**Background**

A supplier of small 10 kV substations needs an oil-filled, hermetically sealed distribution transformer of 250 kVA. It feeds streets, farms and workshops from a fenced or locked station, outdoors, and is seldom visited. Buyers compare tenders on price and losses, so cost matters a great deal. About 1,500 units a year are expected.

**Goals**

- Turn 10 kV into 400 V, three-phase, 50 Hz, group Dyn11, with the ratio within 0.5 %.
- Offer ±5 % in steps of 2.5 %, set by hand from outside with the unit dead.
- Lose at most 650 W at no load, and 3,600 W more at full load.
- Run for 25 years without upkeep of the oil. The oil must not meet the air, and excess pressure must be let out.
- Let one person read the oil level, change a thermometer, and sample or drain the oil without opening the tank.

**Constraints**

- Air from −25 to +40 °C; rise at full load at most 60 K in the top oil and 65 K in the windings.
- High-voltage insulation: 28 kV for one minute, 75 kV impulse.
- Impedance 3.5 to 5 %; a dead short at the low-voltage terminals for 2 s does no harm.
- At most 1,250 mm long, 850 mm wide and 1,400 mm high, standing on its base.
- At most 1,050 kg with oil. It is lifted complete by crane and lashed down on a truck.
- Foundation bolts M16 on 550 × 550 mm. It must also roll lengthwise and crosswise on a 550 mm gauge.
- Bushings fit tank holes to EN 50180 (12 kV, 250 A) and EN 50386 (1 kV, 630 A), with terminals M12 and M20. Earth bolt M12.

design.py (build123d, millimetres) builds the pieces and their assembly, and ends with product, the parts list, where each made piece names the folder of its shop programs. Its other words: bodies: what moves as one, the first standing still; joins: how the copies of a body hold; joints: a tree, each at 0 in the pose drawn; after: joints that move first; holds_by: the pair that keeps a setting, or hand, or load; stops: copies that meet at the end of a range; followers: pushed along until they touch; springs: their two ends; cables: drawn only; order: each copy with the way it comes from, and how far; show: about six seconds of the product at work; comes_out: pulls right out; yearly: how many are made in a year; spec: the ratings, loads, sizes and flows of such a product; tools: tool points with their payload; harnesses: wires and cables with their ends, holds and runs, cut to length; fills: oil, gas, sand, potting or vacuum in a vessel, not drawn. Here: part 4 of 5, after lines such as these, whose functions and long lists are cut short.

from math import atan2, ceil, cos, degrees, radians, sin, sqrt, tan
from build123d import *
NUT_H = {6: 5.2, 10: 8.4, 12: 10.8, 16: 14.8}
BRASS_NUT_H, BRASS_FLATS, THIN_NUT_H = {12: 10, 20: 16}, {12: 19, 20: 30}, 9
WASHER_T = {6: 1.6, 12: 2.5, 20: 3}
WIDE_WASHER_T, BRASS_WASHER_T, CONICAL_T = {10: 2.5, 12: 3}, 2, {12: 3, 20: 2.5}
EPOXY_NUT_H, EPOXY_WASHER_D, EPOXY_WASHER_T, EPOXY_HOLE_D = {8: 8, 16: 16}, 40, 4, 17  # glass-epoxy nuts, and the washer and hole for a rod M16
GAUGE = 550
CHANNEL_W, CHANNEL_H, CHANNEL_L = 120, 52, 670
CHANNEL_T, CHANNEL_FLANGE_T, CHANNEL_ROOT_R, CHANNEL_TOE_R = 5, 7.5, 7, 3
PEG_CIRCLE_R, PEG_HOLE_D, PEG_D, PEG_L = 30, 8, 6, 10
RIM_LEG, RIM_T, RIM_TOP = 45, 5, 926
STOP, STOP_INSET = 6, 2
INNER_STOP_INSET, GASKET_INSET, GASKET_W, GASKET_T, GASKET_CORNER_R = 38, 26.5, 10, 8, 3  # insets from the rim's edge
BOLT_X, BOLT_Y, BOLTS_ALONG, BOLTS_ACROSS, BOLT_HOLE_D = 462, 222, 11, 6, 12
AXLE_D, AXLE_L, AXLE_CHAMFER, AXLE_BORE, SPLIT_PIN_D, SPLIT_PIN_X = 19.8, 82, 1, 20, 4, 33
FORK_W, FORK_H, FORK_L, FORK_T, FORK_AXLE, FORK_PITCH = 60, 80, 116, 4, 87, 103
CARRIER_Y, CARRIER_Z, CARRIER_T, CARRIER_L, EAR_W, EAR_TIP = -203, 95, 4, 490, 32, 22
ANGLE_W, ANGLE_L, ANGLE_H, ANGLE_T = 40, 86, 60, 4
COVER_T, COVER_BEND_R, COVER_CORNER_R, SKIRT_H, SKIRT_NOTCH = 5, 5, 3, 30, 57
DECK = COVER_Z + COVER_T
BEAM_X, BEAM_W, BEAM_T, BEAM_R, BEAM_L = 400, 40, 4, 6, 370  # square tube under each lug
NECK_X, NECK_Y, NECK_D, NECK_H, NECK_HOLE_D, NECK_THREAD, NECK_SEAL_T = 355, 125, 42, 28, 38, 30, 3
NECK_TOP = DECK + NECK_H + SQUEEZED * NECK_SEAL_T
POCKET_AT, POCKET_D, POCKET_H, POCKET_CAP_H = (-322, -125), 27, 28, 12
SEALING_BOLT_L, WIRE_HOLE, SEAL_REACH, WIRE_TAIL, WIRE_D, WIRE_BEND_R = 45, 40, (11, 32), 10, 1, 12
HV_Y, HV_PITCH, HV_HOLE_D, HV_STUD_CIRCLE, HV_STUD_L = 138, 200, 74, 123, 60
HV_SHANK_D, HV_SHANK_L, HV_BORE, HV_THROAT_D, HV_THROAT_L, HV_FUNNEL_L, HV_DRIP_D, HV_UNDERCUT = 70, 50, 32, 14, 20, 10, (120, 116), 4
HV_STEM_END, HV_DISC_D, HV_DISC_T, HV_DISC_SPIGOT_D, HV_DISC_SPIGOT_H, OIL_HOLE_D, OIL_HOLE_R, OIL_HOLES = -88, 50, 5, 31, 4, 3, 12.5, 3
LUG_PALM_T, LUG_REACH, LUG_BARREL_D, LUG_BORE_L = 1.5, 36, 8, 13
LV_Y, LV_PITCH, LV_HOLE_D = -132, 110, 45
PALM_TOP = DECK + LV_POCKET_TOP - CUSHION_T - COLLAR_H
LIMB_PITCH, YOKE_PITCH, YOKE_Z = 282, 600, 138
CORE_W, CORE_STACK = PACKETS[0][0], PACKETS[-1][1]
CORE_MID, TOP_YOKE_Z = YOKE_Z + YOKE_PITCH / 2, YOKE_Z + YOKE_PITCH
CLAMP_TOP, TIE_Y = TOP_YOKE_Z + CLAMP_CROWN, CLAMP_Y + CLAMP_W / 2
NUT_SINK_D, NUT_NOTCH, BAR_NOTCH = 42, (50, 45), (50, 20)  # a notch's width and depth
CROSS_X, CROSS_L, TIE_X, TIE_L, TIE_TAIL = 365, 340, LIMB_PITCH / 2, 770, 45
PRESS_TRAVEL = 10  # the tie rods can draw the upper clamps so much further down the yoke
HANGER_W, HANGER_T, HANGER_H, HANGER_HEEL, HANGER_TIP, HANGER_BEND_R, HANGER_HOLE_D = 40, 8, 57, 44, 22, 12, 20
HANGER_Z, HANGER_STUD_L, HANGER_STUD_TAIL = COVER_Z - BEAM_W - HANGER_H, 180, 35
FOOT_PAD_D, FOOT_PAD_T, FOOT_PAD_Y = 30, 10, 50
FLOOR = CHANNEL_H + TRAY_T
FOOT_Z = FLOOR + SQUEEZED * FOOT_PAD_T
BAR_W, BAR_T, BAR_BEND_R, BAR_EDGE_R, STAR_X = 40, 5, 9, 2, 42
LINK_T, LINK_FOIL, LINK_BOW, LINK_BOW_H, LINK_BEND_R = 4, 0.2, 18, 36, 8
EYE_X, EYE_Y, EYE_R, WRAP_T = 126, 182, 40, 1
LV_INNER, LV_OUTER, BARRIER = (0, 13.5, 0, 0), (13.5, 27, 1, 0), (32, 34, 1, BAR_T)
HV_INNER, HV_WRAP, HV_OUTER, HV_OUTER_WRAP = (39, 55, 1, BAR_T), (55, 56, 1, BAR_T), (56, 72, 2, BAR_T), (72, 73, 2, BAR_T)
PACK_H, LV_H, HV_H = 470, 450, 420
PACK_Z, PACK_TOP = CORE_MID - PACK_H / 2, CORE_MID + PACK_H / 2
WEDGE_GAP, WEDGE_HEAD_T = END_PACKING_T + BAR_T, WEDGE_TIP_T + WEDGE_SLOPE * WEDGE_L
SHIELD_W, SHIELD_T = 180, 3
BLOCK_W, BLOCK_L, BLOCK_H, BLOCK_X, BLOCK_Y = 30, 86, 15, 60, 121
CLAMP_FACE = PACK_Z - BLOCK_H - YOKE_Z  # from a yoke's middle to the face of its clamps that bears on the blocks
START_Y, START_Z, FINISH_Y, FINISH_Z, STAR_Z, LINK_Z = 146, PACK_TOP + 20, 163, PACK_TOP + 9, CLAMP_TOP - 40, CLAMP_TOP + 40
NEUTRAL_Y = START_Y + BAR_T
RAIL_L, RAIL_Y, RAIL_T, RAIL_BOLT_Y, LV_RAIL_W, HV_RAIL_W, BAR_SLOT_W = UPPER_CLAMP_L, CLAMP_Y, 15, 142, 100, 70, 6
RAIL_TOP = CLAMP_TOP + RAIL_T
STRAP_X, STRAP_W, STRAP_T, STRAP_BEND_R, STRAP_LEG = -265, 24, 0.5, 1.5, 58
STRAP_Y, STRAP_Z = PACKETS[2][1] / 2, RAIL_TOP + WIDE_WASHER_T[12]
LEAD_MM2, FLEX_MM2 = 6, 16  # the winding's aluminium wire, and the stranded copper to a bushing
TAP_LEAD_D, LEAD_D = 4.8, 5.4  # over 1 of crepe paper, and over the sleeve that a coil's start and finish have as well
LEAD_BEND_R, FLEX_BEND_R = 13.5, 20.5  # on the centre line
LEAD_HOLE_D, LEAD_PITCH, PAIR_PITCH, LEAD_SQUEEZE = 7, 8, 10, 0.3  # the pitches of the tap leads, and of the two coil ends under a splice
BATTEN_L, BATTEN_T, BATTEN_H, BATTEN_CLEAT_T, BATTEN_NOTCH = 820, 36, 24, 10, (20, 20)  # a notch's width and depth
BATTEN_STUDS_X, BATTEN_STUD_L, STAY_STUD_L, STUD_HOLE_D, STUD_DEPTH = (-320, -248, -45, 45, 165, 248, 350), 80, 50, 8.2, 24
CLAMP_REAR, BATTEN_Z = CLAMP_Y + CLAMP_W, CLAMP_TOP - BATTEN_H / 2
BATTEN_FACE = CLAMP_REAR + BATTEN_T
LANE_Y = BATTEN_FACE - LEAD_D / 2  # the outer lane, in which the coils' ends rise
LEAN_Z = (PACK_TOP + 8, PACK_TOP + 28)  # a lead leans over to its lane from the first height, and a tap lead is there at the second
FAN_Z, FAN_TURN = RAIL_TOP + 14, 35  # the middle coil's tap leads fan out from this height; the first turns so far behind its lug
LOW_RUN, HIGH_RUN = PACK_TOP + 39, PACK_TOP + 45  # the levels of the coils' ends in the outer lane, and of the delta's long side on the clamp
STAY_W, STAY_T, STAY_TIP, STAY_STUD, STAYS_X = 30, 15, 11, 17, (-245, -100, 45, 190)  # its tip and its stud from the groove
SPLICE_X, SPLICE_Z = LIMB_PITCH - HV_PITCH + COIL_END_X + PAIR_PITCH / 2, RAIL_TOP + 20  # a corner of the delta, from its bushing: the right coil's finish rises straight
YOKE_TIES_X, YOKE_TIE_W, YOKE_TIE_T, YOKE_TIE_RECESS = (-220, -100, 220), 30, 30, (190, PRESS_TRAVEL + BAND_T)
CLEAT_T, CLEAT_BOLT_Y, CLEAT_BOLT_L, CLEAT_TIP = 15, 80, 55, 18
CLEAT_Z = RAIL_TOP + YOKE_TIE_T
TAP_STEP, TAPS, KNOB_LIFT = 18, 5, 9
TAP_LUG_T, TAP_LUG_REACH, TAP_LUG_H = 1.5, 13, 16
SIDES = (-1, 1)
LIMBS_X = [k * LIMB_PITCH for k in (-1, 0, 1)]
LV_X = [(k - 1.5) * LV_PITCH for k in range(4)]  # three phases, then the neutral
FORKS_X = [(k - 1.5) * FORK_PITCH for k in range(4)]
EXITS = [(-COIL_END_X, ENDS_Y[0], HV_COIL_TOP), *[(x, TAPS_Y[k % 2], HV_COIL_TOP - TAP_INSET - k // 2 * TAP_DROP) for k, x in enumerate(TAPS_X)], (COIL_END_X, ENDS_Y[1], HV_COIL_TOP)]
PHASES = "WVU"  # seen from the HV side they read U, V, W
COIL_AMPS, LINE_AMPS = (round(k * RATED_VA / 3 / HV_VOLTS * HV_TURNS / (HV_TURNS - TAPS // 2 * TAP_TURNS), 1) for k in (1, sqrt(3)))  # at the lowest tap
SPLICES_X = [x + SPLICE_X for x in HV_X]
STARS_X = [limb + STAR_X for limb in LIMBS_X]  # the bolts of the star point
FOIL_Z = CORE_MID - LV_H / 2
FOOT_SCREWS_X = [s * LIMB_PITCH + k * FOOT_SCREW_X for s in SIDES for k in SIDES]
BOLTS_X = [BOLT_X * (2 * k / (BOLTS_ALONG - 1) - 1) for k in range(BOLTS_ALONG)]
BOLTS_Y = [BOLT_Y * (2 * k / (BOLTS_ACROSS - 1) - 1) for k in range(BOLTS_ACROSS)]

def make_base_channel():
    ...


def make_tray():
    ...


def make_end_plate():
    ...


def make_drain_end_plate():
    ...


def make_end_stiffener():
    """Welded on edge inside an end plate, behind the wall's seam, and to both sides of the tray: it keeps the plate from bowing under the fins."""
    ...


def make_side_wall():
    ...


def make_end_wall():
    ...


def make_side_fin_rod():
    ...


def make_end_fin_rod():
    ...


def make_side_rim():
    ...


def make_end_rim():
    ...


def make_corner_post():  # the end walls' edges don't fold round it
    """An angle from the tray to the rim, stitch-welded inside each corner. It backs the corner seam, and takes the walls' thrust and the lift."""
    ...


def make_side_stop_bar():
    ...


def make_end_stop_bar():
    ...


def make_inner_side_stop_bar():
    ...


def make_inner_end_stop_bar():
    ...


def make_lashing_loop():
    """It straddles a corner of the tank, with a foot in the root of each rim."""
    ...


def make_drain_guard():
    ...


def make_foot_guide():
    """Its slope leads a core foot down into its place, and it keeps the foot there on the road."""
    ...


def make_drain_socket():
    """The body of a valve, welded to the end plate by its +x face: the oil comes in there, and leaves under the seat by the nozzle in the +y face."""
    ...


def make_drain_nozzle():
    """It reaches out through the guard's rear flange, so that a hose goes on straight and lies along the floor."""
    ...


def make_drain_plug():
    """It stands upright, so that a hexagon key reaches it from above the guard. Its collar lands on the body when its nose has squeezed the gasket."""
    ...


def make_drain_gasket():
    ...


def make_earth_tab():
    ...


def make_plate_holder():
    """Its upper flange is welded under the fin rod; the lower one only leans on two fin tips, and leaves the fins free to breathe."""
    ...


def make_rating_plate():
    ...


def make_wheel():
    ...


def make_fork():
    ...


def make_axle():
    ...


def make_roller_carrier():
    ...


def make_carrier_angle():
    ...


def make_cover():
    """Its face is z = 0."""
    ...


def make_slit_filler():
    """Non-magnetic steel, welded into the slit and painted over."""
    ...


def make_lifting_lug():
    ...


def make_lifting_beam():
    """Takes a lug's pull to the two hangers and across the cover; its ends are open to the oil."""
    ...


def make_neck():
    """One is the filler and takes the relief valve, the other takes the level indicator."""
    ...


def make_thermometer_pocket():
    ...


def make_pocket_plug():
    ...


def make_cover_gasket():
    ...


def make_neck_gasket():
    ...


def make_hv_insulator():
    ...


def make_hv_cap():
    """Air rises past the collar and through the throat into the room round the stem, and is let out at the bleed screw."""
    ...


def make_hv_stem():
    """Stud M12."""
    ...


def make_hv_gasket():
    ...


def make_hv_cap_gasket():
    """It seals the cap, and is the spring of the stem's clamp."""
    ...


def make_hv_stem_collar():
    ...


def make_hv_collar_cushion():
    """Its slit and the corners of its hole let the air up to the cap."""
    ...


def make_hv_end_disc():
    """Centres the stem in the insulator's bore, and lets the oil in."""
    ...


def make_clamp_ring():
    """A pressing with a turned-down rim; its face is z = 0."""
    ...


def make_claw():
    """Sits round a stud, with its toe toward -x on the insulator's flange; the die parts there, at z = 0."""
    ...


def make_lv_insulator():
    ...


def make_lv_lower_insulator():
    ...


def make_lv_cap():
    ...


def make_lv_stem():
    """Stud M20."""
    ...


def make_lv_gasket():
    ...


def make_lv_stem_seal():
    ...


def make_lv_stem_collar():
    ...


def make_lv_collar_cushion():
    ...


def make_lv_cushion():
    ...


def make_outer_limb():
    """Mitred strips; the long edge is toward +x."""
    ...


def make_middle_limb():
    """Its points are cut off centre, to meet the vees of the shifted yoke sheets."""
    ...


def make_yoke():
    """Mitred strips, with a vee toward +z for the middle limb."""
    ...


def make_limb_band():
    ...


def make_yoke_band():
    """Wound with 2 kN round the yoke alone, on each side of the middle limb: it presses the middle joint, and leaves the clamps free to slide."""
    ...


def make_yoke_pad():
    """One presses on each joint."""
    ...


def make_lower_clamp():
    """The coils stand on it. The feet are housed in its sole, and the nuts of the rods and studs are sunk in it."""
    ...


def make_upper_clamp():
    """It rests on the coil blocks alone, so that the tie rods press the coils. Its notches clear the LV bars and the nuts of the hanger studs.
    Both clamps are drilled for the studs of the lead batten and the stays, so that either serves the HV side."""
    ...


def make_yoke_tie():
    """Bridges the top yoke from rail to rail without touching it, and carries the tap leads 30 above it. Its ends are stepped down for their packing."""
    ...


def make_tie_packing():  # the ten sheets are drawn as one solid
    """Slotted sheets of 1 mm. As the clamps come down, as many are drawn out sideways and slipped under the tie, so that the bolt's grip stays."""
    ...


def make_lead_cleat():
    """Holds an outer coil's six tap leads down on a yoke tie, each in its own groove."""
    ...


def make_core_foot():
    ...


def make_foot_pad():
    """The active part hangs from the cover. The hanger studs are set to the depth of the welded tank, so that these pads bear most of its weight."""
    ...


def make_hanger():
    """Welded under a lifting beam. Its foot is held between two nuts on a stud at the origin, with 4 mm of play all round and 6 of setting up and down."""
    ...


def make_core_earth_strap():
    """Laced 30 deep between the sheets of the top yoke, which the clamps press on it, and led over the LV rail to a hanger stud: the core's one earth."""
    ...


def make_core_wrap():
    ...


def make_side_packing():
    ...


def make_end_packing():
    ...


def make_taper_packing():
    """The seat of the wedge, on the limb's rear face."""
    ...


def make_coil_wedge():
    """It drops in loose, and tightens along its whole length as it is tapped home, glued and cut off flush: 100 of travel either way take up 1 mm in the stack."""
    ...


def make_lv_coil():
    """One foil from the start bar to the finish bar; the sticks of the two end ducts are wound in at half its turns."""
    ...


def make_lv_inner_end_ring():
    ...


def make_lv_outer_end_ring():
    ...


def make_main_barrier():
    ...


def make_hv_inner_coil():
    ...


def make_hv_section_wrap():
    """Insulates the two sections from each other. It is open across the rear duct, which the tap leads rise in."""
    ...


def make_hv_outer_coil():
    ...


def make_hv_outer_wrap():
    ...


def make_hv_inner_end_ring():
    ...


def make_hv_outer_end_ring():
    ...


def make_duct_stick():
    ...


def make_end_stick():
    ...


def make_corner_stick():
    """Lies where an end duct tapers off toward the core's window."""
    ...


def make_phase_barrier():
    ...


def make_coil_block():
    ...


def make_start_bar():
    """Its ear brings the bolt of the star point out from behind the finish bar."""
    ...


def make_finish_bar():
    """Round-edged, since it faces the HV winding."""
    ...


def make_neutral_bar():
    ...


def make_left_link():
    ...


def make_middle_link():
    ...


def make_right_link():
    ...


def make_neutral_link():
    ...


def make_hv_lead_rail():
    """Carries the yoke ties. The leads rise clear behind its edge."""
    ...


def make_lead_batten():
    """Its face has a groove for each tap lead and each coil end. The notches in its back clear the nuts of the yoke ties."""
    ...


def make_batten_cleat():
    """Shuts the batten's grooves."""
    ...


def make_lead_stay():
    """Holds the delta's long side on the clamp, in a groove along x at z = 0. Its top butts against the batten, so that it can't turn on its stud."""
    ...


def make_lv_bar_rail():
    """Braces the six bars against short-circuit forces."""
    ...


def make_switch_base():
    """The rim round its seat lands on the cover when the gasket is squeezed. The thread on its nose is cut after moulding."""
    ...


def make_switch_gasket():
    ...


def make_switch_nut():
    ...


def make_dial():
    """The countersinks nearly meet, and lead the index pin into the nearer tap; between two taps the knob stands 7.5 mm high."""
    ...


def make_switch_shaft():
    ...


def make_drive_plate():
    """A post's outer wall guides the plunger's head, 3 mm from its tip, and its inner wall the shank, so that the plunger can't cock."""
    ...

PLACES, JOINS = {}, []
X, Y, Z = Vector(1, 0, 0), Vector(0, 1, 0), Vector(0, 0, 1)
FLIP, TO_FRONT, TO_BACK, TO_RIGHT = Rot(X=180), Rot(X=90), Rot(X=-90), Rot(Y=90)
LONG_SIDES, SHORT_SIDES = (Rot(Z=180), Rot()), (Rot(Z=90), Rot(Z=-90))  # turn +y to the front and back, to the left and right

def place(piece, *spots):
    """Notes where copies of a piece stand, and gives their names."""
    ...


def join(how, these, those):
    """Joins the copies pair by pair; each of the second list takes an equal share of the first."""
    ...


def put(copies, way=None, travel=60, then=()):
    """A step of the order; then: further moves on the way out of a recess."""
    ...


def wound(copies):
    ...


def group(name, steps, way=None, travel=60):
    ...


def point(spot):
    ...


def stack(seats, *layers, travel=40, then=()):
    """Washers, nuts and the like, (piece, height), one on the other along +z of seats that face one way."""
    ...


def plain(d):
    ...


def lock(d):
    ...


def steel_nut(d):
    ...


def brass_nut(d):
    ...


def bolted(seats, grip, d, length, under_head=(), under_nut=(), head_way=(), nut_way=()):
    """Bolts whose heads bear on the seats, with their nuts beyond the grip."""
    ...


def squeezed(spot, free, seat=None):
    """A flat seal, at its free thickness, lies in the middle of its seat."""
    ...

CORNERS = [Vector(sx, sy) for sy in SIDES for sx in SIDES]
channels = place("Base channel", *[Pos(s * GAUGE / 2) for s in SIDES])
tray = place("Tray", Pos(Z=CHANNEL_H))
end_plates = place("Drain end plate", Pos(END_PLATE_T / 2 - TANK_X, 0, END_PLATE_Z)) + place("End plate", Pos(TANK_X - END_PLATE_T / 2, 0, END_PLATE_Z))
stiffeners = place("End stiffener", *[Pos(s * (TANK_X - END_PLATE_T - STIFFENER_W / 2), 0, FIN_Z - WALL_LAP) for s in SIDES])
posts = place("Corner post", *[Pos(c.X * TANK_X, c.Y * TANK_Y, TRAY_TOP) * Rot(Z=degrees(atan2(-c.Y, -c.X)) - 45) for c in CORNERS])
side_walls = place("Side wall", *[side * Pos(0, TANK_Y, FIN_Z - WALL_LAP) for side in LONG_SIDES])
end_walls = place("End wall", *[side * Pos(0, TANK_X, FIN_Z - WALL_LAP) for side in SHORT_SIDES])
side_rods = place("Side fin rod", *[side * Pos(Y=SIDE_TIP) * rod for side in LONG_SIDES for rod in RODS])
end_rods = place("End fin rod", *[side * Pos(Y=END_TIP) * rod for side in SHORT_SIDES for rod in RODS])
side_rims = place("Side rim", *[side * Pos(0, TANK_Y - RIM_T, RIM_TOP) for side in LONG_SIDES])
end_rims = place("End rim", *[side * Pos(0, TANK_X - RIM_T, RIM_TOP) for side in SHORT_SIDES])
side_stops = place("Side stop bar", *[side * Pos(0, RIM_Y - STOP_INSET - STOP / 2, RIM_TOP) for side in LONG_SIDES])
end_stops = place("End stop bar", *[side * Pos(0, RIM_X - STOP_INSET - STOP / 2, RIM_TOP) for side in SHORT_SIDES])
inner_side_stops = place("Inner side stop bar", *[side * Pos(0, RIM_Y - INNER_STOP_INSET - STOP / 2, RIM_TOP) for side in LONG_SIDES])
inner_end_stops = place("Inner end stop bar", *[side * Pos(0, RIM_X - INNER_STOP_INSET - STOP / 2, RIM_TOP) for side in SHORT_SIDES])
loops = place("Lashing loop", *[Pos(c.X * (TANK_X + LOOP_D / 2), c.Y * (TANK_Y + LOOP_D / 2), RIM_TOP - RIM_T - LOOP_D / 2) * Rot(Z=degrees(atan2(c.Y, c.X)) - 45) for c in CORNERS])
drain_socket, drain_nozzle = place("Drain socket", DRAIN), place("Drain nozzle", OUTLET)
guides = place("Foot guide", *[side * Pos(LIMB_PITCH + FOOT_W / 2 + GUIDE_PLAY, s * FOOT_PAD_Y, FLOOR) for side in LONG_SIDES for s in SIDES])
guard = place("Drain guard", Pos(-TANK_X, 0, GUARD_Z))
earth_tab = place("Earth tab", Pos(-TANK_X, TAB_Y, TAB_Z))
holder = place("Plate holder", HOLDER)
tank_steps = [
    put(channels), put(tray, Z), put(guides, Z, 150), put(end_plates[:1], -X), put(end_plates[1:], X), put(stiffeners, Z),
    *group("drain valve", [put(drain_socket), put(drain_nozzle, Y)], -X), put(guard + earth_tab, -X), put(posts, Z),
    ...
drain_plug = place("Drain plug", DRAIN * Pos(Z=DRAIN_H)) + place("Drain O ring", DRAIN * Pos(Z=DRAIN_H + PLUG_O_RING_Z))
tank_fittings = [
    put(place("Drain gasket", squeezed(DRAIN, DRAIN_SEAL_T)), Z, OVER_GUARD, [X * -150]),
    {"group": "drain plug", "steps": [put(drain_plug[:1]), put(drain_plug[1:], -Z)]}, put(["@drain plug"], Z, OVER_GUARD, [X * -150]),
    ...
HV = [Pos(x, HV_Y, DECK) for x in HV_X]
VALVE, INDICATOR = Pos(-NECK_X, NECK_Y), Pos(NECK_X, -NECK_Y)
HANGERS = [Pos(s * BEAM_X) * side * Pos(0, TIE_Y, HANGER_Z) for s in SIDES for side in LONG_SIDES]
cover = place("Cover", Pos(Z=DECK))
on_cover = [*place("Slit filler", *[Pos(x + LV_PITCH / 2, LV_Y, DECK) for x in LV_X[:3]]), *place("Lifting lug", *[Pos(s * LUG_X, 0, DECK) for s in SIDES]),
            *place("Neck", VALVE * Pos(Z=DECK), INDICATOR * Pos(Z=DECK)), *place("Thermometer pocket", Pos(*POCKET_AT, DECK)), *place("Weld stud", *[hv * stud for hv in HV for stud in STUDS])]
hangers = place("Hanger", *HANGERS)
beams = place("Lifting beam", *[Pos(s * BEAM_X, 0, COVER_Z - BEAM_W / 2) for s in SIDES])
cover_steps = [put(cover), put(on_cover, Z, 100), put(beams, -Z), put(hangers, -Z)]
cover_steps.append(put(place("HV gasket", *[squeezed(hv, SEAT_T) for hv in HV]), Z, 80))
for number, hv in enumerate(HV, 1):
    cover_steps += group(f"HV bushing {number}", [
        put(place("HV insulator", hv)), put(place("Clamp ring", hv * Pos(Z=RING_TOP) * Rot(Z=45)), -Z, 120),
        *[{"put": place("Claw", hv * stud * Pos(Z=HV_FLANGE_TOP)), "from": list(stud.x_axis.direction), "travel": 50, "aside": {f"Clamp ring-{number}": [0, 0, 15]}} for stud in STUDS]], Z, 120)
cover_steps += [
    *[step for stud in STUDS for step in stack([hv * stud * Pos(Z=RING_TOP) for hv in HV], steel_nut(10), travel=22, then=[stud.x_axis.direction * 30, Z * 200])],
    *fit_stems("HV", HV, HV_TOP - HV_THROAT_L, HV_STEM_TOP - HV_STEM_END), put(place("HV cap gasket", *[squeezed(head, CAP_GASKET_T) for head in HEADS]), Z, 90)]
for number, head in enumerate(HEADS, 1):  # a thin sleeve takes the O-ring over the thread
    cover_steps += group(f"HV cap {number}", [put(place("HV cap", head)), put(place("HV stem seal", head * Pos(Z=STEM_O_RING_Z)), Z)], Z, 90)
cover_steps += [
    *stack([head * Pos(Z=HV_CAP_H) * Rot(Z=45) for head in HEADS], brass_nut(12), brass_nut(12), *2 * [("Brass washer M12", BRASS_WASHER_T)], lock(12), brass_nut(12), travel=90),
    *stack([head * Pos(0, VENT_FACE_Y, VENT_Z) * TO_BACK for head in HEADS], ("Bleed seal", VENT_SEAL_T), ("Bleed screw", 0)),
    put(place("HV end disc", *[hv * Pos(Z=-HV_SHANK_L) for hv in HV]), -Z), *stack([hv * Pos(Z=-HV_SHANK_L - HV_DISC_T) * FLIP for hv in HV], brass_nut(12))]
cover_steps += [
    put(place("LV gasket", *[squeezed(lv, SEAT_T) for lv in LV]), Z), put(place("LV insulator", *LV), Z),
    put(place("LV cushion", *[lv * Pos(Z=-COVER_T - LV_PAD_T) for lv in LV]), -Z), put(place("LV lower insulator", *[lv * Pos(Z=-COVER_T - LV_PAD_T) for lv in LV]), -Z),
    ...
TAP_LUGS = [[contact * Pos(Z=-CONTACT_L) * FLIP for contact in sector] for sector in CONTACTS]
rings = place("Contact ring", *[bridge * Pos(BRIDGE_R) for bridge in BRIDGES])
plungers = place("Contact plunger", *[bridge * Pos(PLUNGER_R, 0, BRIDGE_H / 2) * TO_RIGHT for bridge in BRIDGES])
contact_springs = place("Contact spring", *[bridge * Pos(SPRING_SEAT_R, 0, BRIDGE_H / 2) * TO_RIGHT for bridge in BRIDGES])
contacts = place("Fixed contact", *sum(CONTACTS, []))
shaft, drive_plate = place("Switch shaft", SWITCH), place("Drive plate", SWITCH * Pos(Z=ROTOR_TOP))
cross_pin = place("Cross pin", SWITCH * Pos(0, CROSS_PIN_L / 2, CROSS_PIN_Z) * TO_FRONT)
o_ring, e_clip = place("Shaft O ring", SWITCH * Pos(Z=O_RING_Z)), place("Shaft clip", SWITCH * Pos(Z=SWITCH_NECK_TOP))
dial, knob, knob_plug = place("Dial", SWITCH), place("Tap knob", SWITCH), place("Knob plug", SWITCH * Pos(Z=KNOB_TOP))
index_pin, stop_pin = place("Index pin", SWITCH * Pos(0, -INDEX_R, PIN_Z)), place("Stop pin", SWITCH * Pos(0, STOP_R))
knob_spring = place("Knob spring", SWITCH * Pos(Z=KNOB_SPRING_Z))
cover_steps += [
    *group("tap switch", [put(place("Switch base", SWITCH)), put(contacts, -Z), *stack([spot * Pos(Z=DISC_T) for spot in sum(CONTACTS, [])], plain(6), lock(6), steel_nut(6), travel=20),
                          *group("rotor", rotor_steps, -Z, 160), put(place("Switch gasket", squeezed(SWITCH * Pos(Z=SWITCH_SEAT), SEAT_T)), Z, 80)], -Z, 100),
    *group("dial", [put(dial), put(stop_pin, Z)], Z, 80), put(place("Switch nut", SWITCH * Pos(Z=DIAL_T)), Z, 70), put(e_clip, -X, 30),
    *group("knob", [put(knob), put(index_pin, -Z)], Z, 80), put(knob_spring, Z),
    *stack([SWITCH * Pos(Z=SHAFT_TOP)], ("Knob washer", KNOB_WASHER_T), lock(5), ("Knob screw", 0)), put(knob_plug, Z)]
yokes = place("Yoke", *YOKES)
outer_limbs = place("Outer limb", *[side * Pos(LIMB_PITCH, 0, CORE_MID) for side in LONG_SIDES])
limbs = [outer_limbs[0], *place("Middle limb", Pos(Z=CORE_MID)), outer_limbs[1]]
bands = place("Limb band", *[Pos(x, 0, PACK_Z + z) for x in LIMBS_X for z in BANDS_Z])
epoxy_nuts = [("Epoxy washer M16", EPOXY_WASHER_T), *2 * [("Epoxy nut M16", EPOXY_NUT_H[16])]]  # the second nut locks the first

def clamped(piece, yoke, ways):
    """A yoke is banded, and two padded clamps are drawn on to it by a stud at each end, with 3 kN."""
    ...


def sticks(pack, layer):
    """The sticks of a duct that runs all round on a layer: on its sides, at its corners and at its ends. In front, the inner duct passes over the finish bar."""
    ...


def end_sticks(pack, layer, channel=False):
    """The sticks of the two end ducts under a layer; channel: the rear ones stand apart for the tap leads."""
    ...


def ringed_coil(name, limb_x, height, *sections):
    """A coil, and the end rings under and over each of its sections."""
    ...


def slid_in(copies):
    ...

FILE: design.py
cleat_bolt, cleat_nut = ("Cleat bolt", 0), ("Epoxy nut M8", EPOXY_NUT_H[8])  # each nut is locked with epoxy varnish, those of the yoke ties only when the ties have been packed up after the oven


def lead_bridge(x):
    """A yoke tie, bolted to both rails. Its cleat's two bolts are glued in from below with epoxy, so that the cleat is shut from above.
    The nuts under the rails are glued to them, so that the tie can be loosened and packed up from above."""
    tie, bolts = place("Yoke tie", Pos(x, 0, RAIL_TOP)), place("Cleat bolt", *[Pos(x, s * CLEAT_BOLT_Y, RAIL_TOP + YOKE_TIE_RECESS[1]) * FLIP for s in SIDES])
    join("glue", bolts, tie)
    steps = [*group(tie[0], [put(tie), put(bolts, -Z)], Z, 80), *stack([Pos(x, s * RAIL_BOLT_Y, CLEAT_Z - PRESS_TRAVEL) for s in SIDES], ("Tie packing", PRESS_TRAVEL), cleat_bolt, travel=60)]
    for s, rail_above in zip(SIDES, (lv_rail, hv_rail)):
        steps += stack([Pos(x, s * RAIL_BOLT_Y, CLAMP_TOP) * FLIP], cleat_nut, travel=11, then=[Y * s * 100])
        join("glue", steps[-1]["put"], rail_above)
    return steps


def blocks(z):
    return place("Coil block", *[Pos(x + c.X * BLOCK_X, c.Y * BLOCK_Y, z) for x in LIMBS_X for c in CORNERS])


TIES = [Pos(c.X * TIE_X, c.Y * TIE_Y) for c in CORNERS]
lower_blocks, upper_blocks = blocks(PACK_Z - BLOCK_H), blocks(PACK_TOP)
feet = place("Core foot", *[Pos(s * LIMB_PITCH, 0, FOOT_Z) for s in SIDES])
foot_pads = place("Foot pad", *[squeezed(Pos(sx * LIMB_PITCH, sy * FOOT_PAD_Y, FLOOR), FOOT_PAD_T) for sx in SIDES for sy in SIDES])
join("glue", foot_pads, feet)
foot_screws = place("Foot screw", *[Pos(x, s * TIE_Y, FOOT_Z) * FLIP for x in FOOT_SCREWS_X for s in SIDES])
active_steps = [put(yokes[:1]), put(limbs, Z, 150), wound(bands), *clamped("Lower clamp", 0, (-Y, Y)), put(feet, -Z), put(foot_screws, -Z, 80), put(foot_pads, -Z), put(lower_blocks, Z)]

# Coils: the bars' bare feet are TIG welded to the foil on the winder's table, and the resin of the layer paper glues the pack as it cures.
# Each pack is wound on a mandrel from the inside out; the order slides two wraps and the sticks in
for k, x in enumerate(LIMBS_X):
    pack, foil = Pos(x, 0, PACK_Z), Pos(x, 0, FOIL_Z)
    wrap, wedge = place("Core wrap", pack), place("Coil wedge", pack * Pos(0, CORE_STACK / 2 + WEDGE_GAP, PACK_H) * SHORT_SIDES[1] * FLIP)
    packings = [*place("Side packing", *[pack * side * Pos(CORE_W / 2) for side in LONG_SIDES]),
                *[place(name, pack * side * Pos(CORE_STACK / 2))[0] for name, side in zip(("Taper packing", "End packing"), SHORT_SIDES)]]
    start_bar, finish_bar = place("Start bar", foil), place("Finish bar", foil)
    lv_coil, lv_rings = ringed_coil("LV coil", x, LV_H, "LV inner", "LV outer")
    (hv_inner, hv_inner_rings), (hv_outer, hv_outer_rings) = ringed_coil("HV inner coil", x, HV_H, "HV inner"), ringed_coil("HV outer coil", x, HV_H, "HV outer")
    barrier, hv_wrap, outer_wrap = place("Main barrier", pack), place("HV section wrap", pack), place("HV outer wrap", pack)
    lv_sticks, inner_sticks, outer_sticks, hv_sticks = end_sticks(pack, LV_OUTER), sticks(pack, LV_OUTER), sticks(pack, BARRIER), end_sticks(pack, HV_OUTER, channel=True)
    join("weld", start_bar + finish_bar, lv_coil)
    join("glue", packings, [limbs[k]])
    join("glue", wrap + packings[2:3], wedge)
    join("glue", wrap + lv_sticks + inner_sticks[:-2] + inner_sticks[-1:], lv_coil)
    join("glue", inner_sticks[-2:] + outer_sticks, barrier)
    join("glue", outer_sticks[-2:] + hv_wrap, hv_inner)
    join("glue", hv_sticks + hv_outer, hv_wrap)
    join("glue", outer_wrap, hv_outer)
    join("glue", lower_blocks[4 * k:4 * k + 4] + upper_blocks[4 * k:4 * k + 4], hv_inner_rings)
    steps = [*group(f"LV winding {k + 1}", [put(start_bar), wound(lv_coil), put(finish_bar, -Y)]), slid_in(wrap), wound(lv_rings[:2]), slid_in(lv_sticks),
             wound(lv_rings[2:]), slid_in(inner_sticks), wound(barrier), slid_in(outer_sticks), wound(hv_inner), wound(hv_inner_rings), slid_in(hv_wrap), slid_in(hv_sticks),
             wound(hv_outer), wound(hv_outer_rings), wound(outer_wrap)]
    if x:
        shields = place("Phase barrier", *[pack * Pos(s * (EYE_X / 2 + HV_OUTER_WRAP[1] + SHIELD_T / 2)) for s in SIDES])
        join("glue", shields, outer_wrap)
        steps += [put(shields[:1], -X), put(shields[1:], X)]
    active_steps += [*[put([copy], way, 20, [Z * 620]) for copy, way in zip(packings, (-X, X, Y, -Y))], *group(f"coil {k + 1}", steps, Z, 620), put(wedge, Z, 620)]

# Top yoke, upper clamps, tie rods and leads. With the upper studs only snug, each tie rod is drawn to 4.5 kN, 6 kN a coil, and then the studs are tightened.
# After the oven this is done again, to take up what paper and wood have shrunk, the yoke ties are packed up by as much, and the hanger studs are set last.
HANGER_STUDS = [Pos(c.X * BEAM_X, c.Y * TIE_Y) for c in CORNERS]
LUG_SEAT = -HV_SHANK_L - HV_DISC_T - BRASS_NUT_H[12]
LUGS = [hv * Pos(Z=LUG_SEAT) * Rot(Z=degrees(atan2(LANE_Y - HV_Y, SPLICE_X))) * FLIP for hv in HV]  # each points at its splice
conical, broad = [("Conical washer M12", CONICAL_T[12])], [("Wide washer M12", WIDE_WASHER_T[12])]
spread = broad + conical  # on aluminium: 21 MPa at 45 N m
lv_rail, hv_rail = place("LV bar rail", LONG_SIDES[0] * Pos(Z=CLAMP_TOP)), place("HV lead rail", Pos(Z=CLAMP_TOP))
BATTEN_STUDS = [Pos(x, CLAMP_REAR, BATTEN_Z) * TO_BACK for x in BATTEN_STUDS_X]
STAY_STUDS = [Pos(x, CLAMP_REAR, HIGH_RUN + STAY_STUD) * TO_BACK for x in STAYS_X]
lead_studs = [*place("Batten stud", *[stud * Pos(Z=BATTEN_STUD_L - STUD_DEPTH) for stud in BATTEN_STUDS]), *place("Stay stud", *[stud * Pos(Z=STAY_STUD_L - STUD_DEPTH) for stud in STAY_STUDS])]
batten, batten_cleat = place("Lead batten", Pos(0, CLAMP_REAR, BATTEN_Z)), place("Batten cleat", Pos(0, BATTEN_FACE, BATTEN_Z))
stays, cleats = place("Lead stay", *[Pos(x, CLAMP_REAR, HIGH_RUN) for x in STAYS_X]), place("Lead cleat", *[Pos(x, 0, CLEAT_Z) for x in YOKE_TIES_X])
join("glue", lead_studs, ["Upper clamp-2"])  # with epoxy
join("glue", lv_rail + hv_rail, ["Upper clamp-1", "Upper clamp-2"])
active_steps += [
    put(place("Neutral bar", Pos(0, -NEUTRAL_Y - BAR_T / 2, STAR_Z)), Z, 130),
    *bolted([Pos(x, -START_Y, STAR_Z) * TO_BACK for x in STARS_X], 2 * BAR_T, 12, 35, spread, spread, head_way=[Z * 150]),
    *[put([block for k, block in enumerate(upper_blocks) if CORNERS[k % 4].Y == s], Y * s, 100) for s in SIDES],
    put(yokes[1:], Z, 170), *clamped("Upper clamp", 1, (Z, Z)), put(lv_rail, Z, 80), put(hv_rail, Z, 80),
    put(place("Tie rod", *[tie * Pos(Z=RAIL_TOP + TIE_TAIL) for tie in TIES]), Z, TIE_L),
    *stack([tie * Pos(Z=FOOT_Z + NUT_NOTCH[1]) * FLIP for tie in TIES], *epoxy_nuts, travel=60), *stack([tie * Pos(Z=RAIL_TOP) for tie in TIES], *epoxy_nuts, travel=60),
    *[step for x in YOKE_TIES_X for step in lead_bridge(x)], put(lead_studs, Y), put(batten, Y, 80),
    # the leads, bent back over the coils until now, are dressed into the batten and over the yoke ties, cut to length, crimped and cleated
    put(stays, Y), *stack([stud * Pos(Z=STAY_T) for stud in STAY_STUDS], cleat_nut),
    put(batten_cleat, Y), *stack([stud * Pos(Z=BATTEN_T + BATTEN_CLEAT_T) for stud in BATTEN_STUDS], cleat_nut),
    put(cleats, Z), *stack([Pos(x, s * CLEAT_BOLT_Y, CLEAT_Z + CLEAT_T) for x in YOKE_TIES_X for s in SIDES], cleat_nut),
    put(place("Hanger stud", *[stud * Pos(Z=HANGER_Z + HANGER_STUD_TAIL) for stud in HANGER_STUDS]), Z, HANGER_STUD_L),
    *stack([stud * Pos(Z=TOP_YOKE_Z - CLAMP_FACE + BAR_NOTCH[1]) * FLIP for stud in HANGER_STUDS[:2]], *broad, steel_nut(12), travel=19, then=[Y * -100]),
    *stack([stud * Pos(Z=TOP_YOKE_Z - CLAMP_FACE + BAR_NOTCH[1]) * FLIP for stud in HANGER_STUDS[2:]], *broad, steel_nut(12), travel=19, then=[Y * 100]),
    *stack([stud * Pos(Z=RAIL_TOP) for stud in HANGER_STUDS], *broad, travel=80), put(place("Core earth strap", Pos(STRAP_X, -STRAP_Y, STRAP_Z) * LONG_SIDES[0]), Z, 80),
    *stack([stud * Pos(Z=STRAP_Z + STRAP_T * (k == 0)) for k, stud in enumerate(HANGER_STUDS)], *conical, steel_nut(12), travel=80),
    *stack([stud * Pos(Z=HANGER_Z - WIDE_WASHER_T[12] - NUT_H[12]) for stud in HANGER_STUDS], steel_nut(12), *broad, travel=60),
    put([place(name, Pos(x, LV_Y, PALM_TOP))[0] for name, x in zip(("Left link", "Middle link", "Right link", "Neutral link"), LV_X)], Z, 180),
    *bolted([Pos(x, -FINISH_Y - BAR_T - LINK_T, LINK_Z) * TO_FRONT for x in LIMBS_X], BAR_T + LINK_T, 12, 35, conical, spread, nut_way=[Z * 120]),
    # the neutral link's nut is held behind the bar, and its bolt is turned
    *stack([Pos(LV_X[3], -NEUTRAL_Y, STAR_Z) * TO_BACK], *broad, steel_nut(12), travel=1, then=[Z * -45, Y * -100]),
    *stack([Pos(LV_X[3], -NEUTRAL_Y - BAR_T - LINK_T, STAR_Z) * TO_FRONT], *conical, ("Bolt M12x30", 0)),
    *group("cover", cover_steps, Z, 220),
    *[step for hanger in HANGERS for step in stack([hanger * Pos(Z=HANGER_T)], *broad, lock(12), steel_nut(12), travel=28, then=[hanger.y_axis.direction * 200])],
    *[step for x in LV_X for step in stack([Pos(x, LV_Y, PALM_TOP - LINK_T) * FLIP], ("Palm washer", WASHER_T[20]), ("Conical washer M20", CONICAL_T[20]), brass_nut(20),
                                           travel=31, then=[X * (8 if x > 0 else -8), Y * 450])],
    *stack([seat for sector in TAP_LUGS for seat in sector], ("Tap lug", TAP_LUG_T), plain(6), lock(6), steel_nut(6), travel=20, then=[X * -20, Y * 300]),
    *stack(LUGS, ("Cable lug", LUG_PALM_T), ("Brass washer M12", BRASS_WASHER_T), lock(12), brass_nut(12), travel=25)]

# Closing: the bolts are tightened to 15 N m; two stand upside down with a second nut, and two more take the sealing wires
cover_gasket = place("Cover gasket", squeezed(Pos(Z=RIM_TOP), GASKET_T, STOP))
join("glue", side_rims + end_rims, cover_gasket)
SEALED = [(BOLTS_X[1], BOLT_Y), (BOLTS_X[-2], -BOLT_Y)]
DOUBLE = [(BOLTS_X[3], -BOLT_Y), (BOLTS_X[-4], -BOLT_Y)]
RIM_GRIP = COVER_T + STOP + RIM_T
wide = ("Wide washer M10", WIDE_WASHER_T[10])
closing_steps = []
for out, row in [(Y * s, [(x, s * BOLT_Y) for x in BOLTS_X]) for s in SIDES] + [(X * s, [(s * BOLT_X, y) for y in BOLTS_Y[1:-1]]) for s in SIDES]:
    closing_steps += bolted([Pos(*hole, DECK) for hole in row if hole not in SEALED + DOUBLE], RIM_GRIP, 10, 30, [wide], [lock(10)], head_way=[out * 200], nut_way=[out * 200])
closing_steps += [
    *stack([Pos(*hole, DECK) for hole in DOUBLE], wide, steel_nut(10), steel_nut(10)), *stack([Pos(*hole, DECK) for hole in SEALED], wide, steel_nut(10)),
    put(place("Neck gasket", *[squeezed(neck * Pos(Z=DECK + NECK_H), NECK_SEAL_T) for neck in (VALVE, INDICATOR)]), Z),
    put(place("Level indicator", INDICATOR * Pos(Z=NECK_TOP)) + place("Level float", INDICATOR * Pos(Z=NECK_TOP)), Z, 120),
    put(place("Relief valve", VALVE * Pos(Z=NECK_TOP)) + place("Relief cap", VALVE * Pos(Z=NECK_TOP)), Z),
    put(place("Pocket plug", Pos(*POCKET_AT, DECK + POCKET_H)), Z)]
upturned_bolts = put(place("Bolt M10x45", *[Pos(*hole, DECK - RIM_GRIP) * FLIP for hole in DOUBLE]) + place("Sealing bolt", *[Pos(*hole, DECK - RIM_GRIP) * FLIP for hole in SEALED]), -Z, 50)
WIRE_Z = DECK - RIM_GRIP + WIRE_HOLE
SEALS = [Vector(SEALED[0][0], BOLT_Y + SEAL_REACH[0], WIRE_Z), Vector(SEALED[1][0], -BOLT_Y - SEAL_REACH[1], WIRE_Z)]
closing_steps.append(put(place("Lead seal", *[Pos(seal) for seal in SEALS]), Z))

# Rollers
CARRIER = Pos(0, CARRIER_Y, CARRIER_Z)
AXLES = [CARRIER * Pos(x, -FORK_AXLE) * TO_RIGHT for x in FORKS_X]
wheels, roller_steps = place("Wheel", *AXLES), [put(place("Roller carrier", CARRIER * TO_FRONT))]
for x, axle, wheel in zip(FORKS_X, AXLES, wheels):
    fork, peg = place("Fork", CARRIER * Pos(x)), place("Fork peg", CARRIER * Pos(x, PEG_L - FORK_T, PEG_CIRCLE_R) * TO_FRONT)
    join("press", peg, fork)
    roller_steps += group(f"roller {wheel[-1]}", [
        put(fork), put(peg, Y), put(place("Bolt M16x35", CARRIER * Pos(x, -FORK_T) * TO_FRONT), -Y, 150), put([wheel], -Y, 120), put(place("Axle", axle), X, 100),
        put(place("Split pin", *[axle * Pos(Z=s * SPLIT_PIN_X) for s in SIDES]), -Y)], -Y)
roller_steps += [*stack([CARRIER * Pos(x, CARRIER_T) * TO_FRONT * FLIP for x in FORKS_X], lock(16), steel_nut(16)),
                 put(place("Carrier angle", *[Pos(s * GAUGE / 2, CARRIER_Y, CHANNEL_H) for s in SIDES]), -Y),
                 *bolted([CARRIER * Pos(s * GAUGE / 2, CARRIER_T) * TO_FRONT * FLIP for s in SIDES], CARRIER_T + ANGLE_T, 16, 35, under_nut=[lock(16)])]

stowing_steps = [*group("rollers", roller_steps, -Y, 220),
                 *bolted([Pos(s * GAUGE / 2, -GAUGE / 2, CHANNEL_H - CHANNEL_T) * FLIP for s in SIDES], CHANNEL_T + ANGLE_T, 16, 35, under_nut=[lock(16)])]

ORDER = [*tank_steps, *tank_fittings, put(cover_gasket, Z), *group("active part", active_steps, Z, 900), upturned_bolts, *closing_steps, *stowing_steps]


# ---------------------------------------------------------------- leads and wires

def xyz(*at):
    return [round(v, 3) for v in Vector(*at)]


def bends(radius, *corners):
    """Each bend of a way through corners: where it begins, where it ends, and how much shorter it is than its corner."""
    for before, corner, after in zip(corners, corners[1:], corners[2:]):
        come, go = (corner - before).normalized(), (after - corner).normalized()
        half = radians(come.get_angle(go)) / 2
        back = radius * tan(half)
        yield corner - come * back, corner + go * back, 2 * (back - radius * half)


def free_length(radius, *corners):
    corners = [Vector(corner) for corner in corners]
    return ceil(sum((b - a).length for a, b in zip(corners, corners[1:])) - sum(saved for *_, saved in bends(radius, *corners)))


def run(harness, radius, *stations, **words):
    """Adds a run that is bent by hand; stations: ends and holds by their names, and the corners between them."""
    places = harness["ends"] | harness["holds"]
    via, corners = [stations[0]], []
    for station in stations[1:]:
        if isinstance(station, str):
            via += [free_length(radius, places[via[-1]]["at"], *corners, places[station]["at"]), *corners, station]
            corners = []
        else:
            corners.append(xyz(station))
    harness["runs"].append({"via": via, "dressed": True, **words})


def hold(copy, at, along, shut_by):
    return {"by": copy, "at": xyz(at), "along": xyz(along), "after": shut_by}


def coil_end(limb, end):
    """A coil comes from the winder with its leads, which leave its inner and its outer section in turn."""
    return {"on": f"HV {('inner', 'outer')[end % 2]} coil-{limb + 1}", "by": "lead", "at": xyz(Vector(EXITS[end]) + X * LIMBS_X[limb]), "out": xyz(Z)}


def lug_end(stud, lug, by, mouth, out):
    """A lug is crimped on when its lead is laid, and is bolted on when the cover has come."""
    return {"on": stud, "drawn": lug, "by": by, "at": point(mouth), "out": xyz(out), "after": lug, "fitted_in_place": True}


LEAD_WIRE, FLEX_WIRE, SLEEVE = f"{LEAD_MM2} mm2 aluminium in crepe paper brown", f"{FLEX_MM2} mm2 flex copper in crepe paper brown", "brown crepe paper sleeve"


def tap_harness(limb):
    """Six lengths of the winding's wire, cold-welded to the tapped turns. The outer coils' leads go through the cleats, the middle coil's fan out under its bushing."""
    harness = {"name": f"Taps {PHASES[limb]}", "after": batten[0], "ends": {}, "holds": {}, "runs": [], "wires": []}
    y, z = BATTEN_FACE - TAP_LEAD_D / 2, CLEAT_Z + TAP_LEAD_D / 2
    for k, lug in enumerate(TAP_LUGS[limb]):
        n, number, mouth = TAPS + 1 - k, limb * (TAPS + 1) + k + 1, lug * Pos(TAP_LUG_REACH, 0, TAP_LUG_H)
        net, turn, (lug_x, lug_y, _) = f"{PHASES[limb]}{n + 1}", coil_end(limb, n), mouth.position
        x, duct_y, _ = turn["at"]
        held = {f"cleat{j + 1}_{net}": hold(cleats[j], (tie_x, lug_y, z), X, cleats[j]) for j, tie_x in enumerate(YOKE_TIES_X) if tie_x * LIMBS_X[limb] > 0}
        way = [(x, y, z), (x, lug_y, z), *held] if held else [(x, y, FAN_Z), *[(lug_x, lug_y + FAN_TURN, z)] * (k == 0)]
        harness["ends"] |= {f"turn_{net}": turn, f"lug_{net}": lug_end(f"Fixed contact-{number}", f"Tap lug-{number}", "ring M6", mouth, -Z)}
        harness["holds"] |= {f"batten_{net}": hold(batten[0], (x, y, BATTEN_Z), Z, batten_cleat[0]), **held}
        run(harness, LEAD_BEND_R, f"turn_{net}", (x, duct_y, LEAN_Z[0]), (x, y, LEAN_Z[1]), f"batten_{net}", *way, (lug_x, lug_y, z), f"lug_{net}")
        harness["wires"].append([net, f"turn_{net}.1", f"lug_{net}.1", LEAD_WIRE, COIL_AMPS])
    return harness


def splice_end(limb, along, **words):
    """A corner of the delta: one bimetal sleeve, crimped and taped in place, takes two coil ends from below and the flexible lead from above."""
    return {"by": "splice", "at": xyz(SPLICES_X[limb], LANE_Y, SPLICE_Z), "along": xyz(along), "fitted_in_place": True, **words}


def line_harness(limb):
    """A coil's finish, its splice, and the flexible lead to its bushing, whose bend takes up the setting of the hanger studs and lets the lug come off the stem."""
    net, lug, finish, riser = f"1{PHASES[limb]}", LUGS[limb], coil_end(limb, -1), SPLICES_X[limb] - PAIR_PITCH / 2
    bushing = lug_end(f"HV stem-{limb + 1}", f"Cable lug-{limb + 1}", "ring M12", lug * Pos(LUG_REACH, 0, LUG_PALM_T / 2), lug.x_axis.direction)
    x, y, _ = finish["at"]
    harness = {"name": f"Line {PHASES[limb]}", "after": batten[0], "runs": [],
               "ends": {"finish": finish, "splice": splice_end(limb, Z), "bushing": bushing},
               "holds": {"batten": hold(batten[0], (riser, LANE_Y, BATTEN_Z), Z, batten_cleat[0])},
               "wires": [[net, "finish.1", "splice.1", LEAD_WIRE, COIL_AMPS], [net, "splice.1", "bushing.1", FLEX_WIRE, LINE_AMPS]]}
    run(harness, LEAD_BEND_R, "finish", *[(x, y, LOW_RUN), (riser, LANE_Y, LOW_RUN)] * (x < riser), "batten", "splice", cover=SLEEVE)
    run(harness, FLEX_BEND_R, "splice", (SPLICES_X[limb], LANE_Y, bushing["at"][2]), "bushing", cover=SLEEVE)
    return harness


def delta_harness(limb):
    """A side of the delta: the next limb's start goes into this phase's splice."""
    other, riser = (limb + 1) % 3, SPLICES_X[limb] + PAIR_PITCH / 2
    start = coil_end(other, 0)
    x, y, _ = start["at"]
    if x < riser:  # the long side runs on the clamp, inside all other leads
        inside = CLAMP_REAR + LEAD_D / 2
        held = {f"stay{k + 1}": hold(stays[k], (stay_x, inside, HIGH_RUN), X, stays[k]) for k, stay_x in enumerate(STAYS_X)}
        way = [(x, inside, HIGH_RUN), *held, (riser, inside, HIGH_RUN), (riser, LANE_Y, HIGH_RUN + LANE_Y - inside)]
    else:
        held, way = {}, [(x, LANE_Y, LOW_RUN), (riser, LANE_Y, LOW_RUN)]
    harness = {"name": f"Delta {PHASES[other]}-{PHASES[limb]}", "after": batten[0], "runs": [],
               "ends": {"start": start, "splice": splice_end(limb, -Z, mates=f"Line {PHASES[limb]}.splice")},
               "holds": {**held, "batten": hold(batten[0], (riser, LANE_Y, BATTEN_Z), Z, batten_cleat[0])},
               "wires": [[f"1{PHASES[limb]}", "start.1", "splice.1", LEAD_WIRE, COIL_AMPS]]}
    run(harness, LEAD_BEND_R, "start", (x, y, LEAN_Z[0]), *way, "batten", "splice", cover=SLEEVE)
    return harness


def sealing_wire(*corners):
    corners = [Vector(corner) for corner in corners]
    ways = [(b - a).normalized() for a, b in zip(corners, corners[1:])]
    places = [corners[0], *[at for *ends, _ in bends(WIRE_BEND_R, *corners) for at in ends], corners[-1]]
    return {"d": WIRE_D, "finish": "stainless steel", "through": [["tank", xyz(at), xyz(ways[k // 2])] for k, at in enumerate(places)]}


HARNESSES = [harness(limb) for harness in (line_harness, delta_harness, tap_harness) for limb in reversed(range(3))]
SEALING_WIRES = [
    sealing_wire((-NECK_X - 8, NECK_Y + 18.5, NECK_TOP + 7), (SEALED[0][0], BOLT_Y - 20, WIRE_Z), SEALS[0] + Y * WIRE_TAIL),
    sealing_wire((NECK_X + 8, -NECK_Y - 20, NECK_TOP + 1), (NECK_X + 12, -NECK_Y - 45, NECK_TOP + 14), (SEALED[1][0], 12 - BOLT_Y, WIRE_Z), SEALS[1] - Y * WIRE_TAIL)]


def copies(piece, shape):
    return [spot * shape for spot in PLACES[piece]]


if __name__ == "__main__":
    assembly = Compound(children=[
        *copies("Base channel", make_base_channel()),  # Base channel
        *copies("Tray", make_tray()),  # Tray
        *copies("Drain end plate", make_drain_end_plate()),  # Drain end plate
        *copies("End plate", make_end_plate()),  # End plate
        *copies("End stiffener", make_end_stiffener()),  # End stiffener
        *copies("Side wall", make_side_wall()),  # Side wall
        *copies("End wall", make_end_wall()),  # End wall
        *copies("Side fin rod", make_side_fin_rod()),  # Side fin rod
        *copies("End fin rod", make_end_fin_rod()),  # End fin rod
        *copies("Side rim", make_side_rim()),  # Side rim
        *copies("End rim", make_end_rim()),  # End rim
        *copies("Side stop bar", make_side_stop_bar()),  # Side stop bar
        *copies("End stop bar", make_end_stop_bar()),  # End stop bar
        *copies("Inner side stop bar", make_inner_side_stop_bar()),  # Inner side stop bar
        *copies("Inner end stop bar", make_inner_end_stop_bar()),  # Inner end stop bar
        *copies("Corner post", make_corner_post()),  # Corner post
        *copies("Lashing loop", make_lashing_loop()),  # Lashing loop
        *copies("Drain socket", make_drain_socket()),  # Drain socket
        *copies("Drain nozzle", make_drain_nozzle()),  # Drain nozzle
        *copies("Drain guard", make_drain_guard()),  # Drain guard
        *copies("Foot guide", make_foot_guide()),  # Foot guide
        *copies("Drain plug", make_drain_plug()),  # Drain plug
        *copies("Drain gasket", make_drain_gasket()),  # Drain gasket
        *copies("Earth tab", make_earth_tab()),  # Earth tab
        *copies("Plate holder", make_plate_holder()),  # Plate holder
        *copies("Rating plate", make_rating_plate()),  # Rating plate
        *copies("Wheel", make_wheel()),  # Wheel
        *copies("Fork", make_fork()),  # Fork
        *copies("Axle", make_axle()),  # Axle
        *copies("Roller carrier", make_roller_carrier()),  # Roller carrier
        *copies("Carrier angle", make_carrier_angle()),  # Carrier angle
        *copies("Cover", make_cover()),  # Cover
        *copies("Slit filler", make_slit_filler()),  # Slit filler
        *copies("Lifting lug", make_lifting_lug()),  # Lifting lug
        *copies("Lifting beam", make_lifting_beam()),  # Lifting beam
        *copies("Neck", make_neck()),  # Neck
        *copies("Thermometer pocket", make_thermometer_pocket()),  # Thermometer pocket
        *copies("Pocket plug", make_pocket_plug()),  # Pocket plug
        *copies("Hanger", make_hanger()),  # Hanger
        *copies("Cover gasket", make_cover_gasket()),  # Cover gasket
        *copies("Neck gasket", make_neck_gasket()),  # Neck gasket
        *copies("HV insulator", make_hv_insulator()),  # HV insulator
        *copies("HV cap", make_hv_cap()),  # HV cap
        *copies("HV stem", make_hv_stem()),  # HV stem
        *copies("HV gasket", make_hv_gasket()),  # HV gasket
        *copies("HV stem collar", make_hv_stem_collar()),  # HV stem collar
        *copies("HV collar cushion", make_hv_collar_cushion()),  # HV collar cushion
        *copies("HV cap gasket", make_hv_cap_gasket()),  # HV cap gasket
        *copies("HV end disc", make_hv_end_disc()),  # HV end disc
        *copies("Clamp ring", make_clamp_ring()),  # Clamp ring
        *copies("Claw", make_claw()),  # Claw
        *copies("LV insulator", make_lv_insulator()),  # LV insulator
        *copies("LV lower insulator", make_lv_lower_insulator()),  # LV lower insulator
        *copies("LV cap", make_lv_cap()),  # LV cap
        *copies("LV stem", make_lv_stem()),  # LV stem
        *copies("LV gasket", make_lv_gasket()),  # LV gasket
        *copies("LV stem seal", make_lv_stem_seal()),  # LV stem seal
        *copies("LV stem collar", make_lv_stem_collar()),  # LV stem collar
        *copies("LV collar cushion", make_lv_collar_cushion()),  # LV collar cushion
        *copies("LV cushion", make_lv_cushion()),  # LV cushion
        *copies("Outer limb", make_outer_limb()),  # Outer limb
        *copies("Middle limb", make_middle_limb()),  # Middle limb
        *copies("Yoke", make_yoke()),  # Yoke
        *copies("Limb band", make_limb_band()),  # Limb band
        *copies("Yoke band", make_yoke_band()),  # Yoke band
        *copies("Yoke pad", make_yoke_pad()),  # Yoke pad
        *copies("Lower clamp", make_lower_clamp()),  # Lower clamp
        *copies("Upper clamp", make_upper_clamp()),  # Upper clamp
        *copies("Yoke tie", make_yoke_tie()),  # Yoke tie
        *copies("Tie packing", make_tie_packing()),  # Tie packing
        *copies("Lead cleat", make_lead_cleat()),  # Lead cleat
        *copies("Core foot", make_core_foot()),  # Core foot
        *copies("Foot pad", make_foot_pad()),  # Foot pad
        *copies("Core earth strap", make_core_earth_strap()),  # Core earth strap
        *copies("Core wrap", make_core_wrap()),  # Core wrap
        *copies("Side packing", make_side_packing()),  # Side packing
        *copies("End packing", make_end_packing()),  # End packing
        *copies("Taper packing", make_taper_packing()),  # Taper packing
        *copies("Coil wedge", make_coil_wedge()),  # Coil wedge
        *copies("LV coil", make_lv_coil()),  # LV coil
        *copies("LV inner end ring", make_lv_inner_end_ring()),  # LV inner end ring
        *copies("LV outer end ring", make_lv_outer_end_ring()),  # LV outer end ring
        *copies("Main barrier", make_main_barrier()),  # Main barrier
        *copies("HV inner coil", make_hv_inner_coil()),  # HV inner coil
        *copies("HV section wrap", make_hv_section_wrap()),  # HV section wrap
        *copies("HV outer coil", make_hv_outer_coil()),  # HV outer coil
        *copies("HV outer wrap", make_hv_outer_wrap()),  # HV outer wrap
        *copies("HV inner end ring", make_hv_inner_end_ring()),  # HV inner end ring
        *copies("HV outer end ring", make_hv_outer_end_ring()),  # HV outer end ring
        *copies("Duct stick", make_duct_stick()),  # Duct stick
        *copies("End stick", make_end_stick()),  # End stick
        *copies("Corner stick", make_corner_stick()),  # Corner stick
        *copies("Phase barrier", make_phase_barrier()),  # Phase barrier
        *copies("Coil block", make_coil_block()),  # Coil block
        *copies("Start bar", make_start_bar()),  # Start bar
        *copies("Finish bar", make_finish_bar()),  # Finish bar
        *copies("Neutral bar", make_neutral_bar()),  # Neutral bar
        *copies("Left link", make_left_link()),  # Left link
        *copies("Middle link", make_middle_link()),  # Middle link
        *copies("Right link", make_right_link()),  # Right link
        *copies("Neutral link", make_neutral_link()),  # Neutral link
        *copies("HV lead rail", make_hv_lead_rail()),  # HV lead rail
        *copies("Lead stay", make_lead_stay()),  # Lead stay
        *copies("Lead batten", make_lead_batten()),  # Lead batten
        *copies("Batten cleat", make_batten_cleat()),  # Batten cleat
        *copies("LV bar rail", make_lv_bar_rail()),  # LV bar rail
        *copies("Switch base", make_switch_base()),  # Switch base
        *copies("Switch gasket", make_switch_gasket()),  # Switch gasket
        *copies("Switch nut", make_switch_nut()),  # Switch nut
        *copies("Dial", make_dial()),  # Dial
        *copies("Switch shaft", make_switch_shaft()),  # Switch shaft
        *copies("Drive plate", make_drive_plate()),  # Drive plate
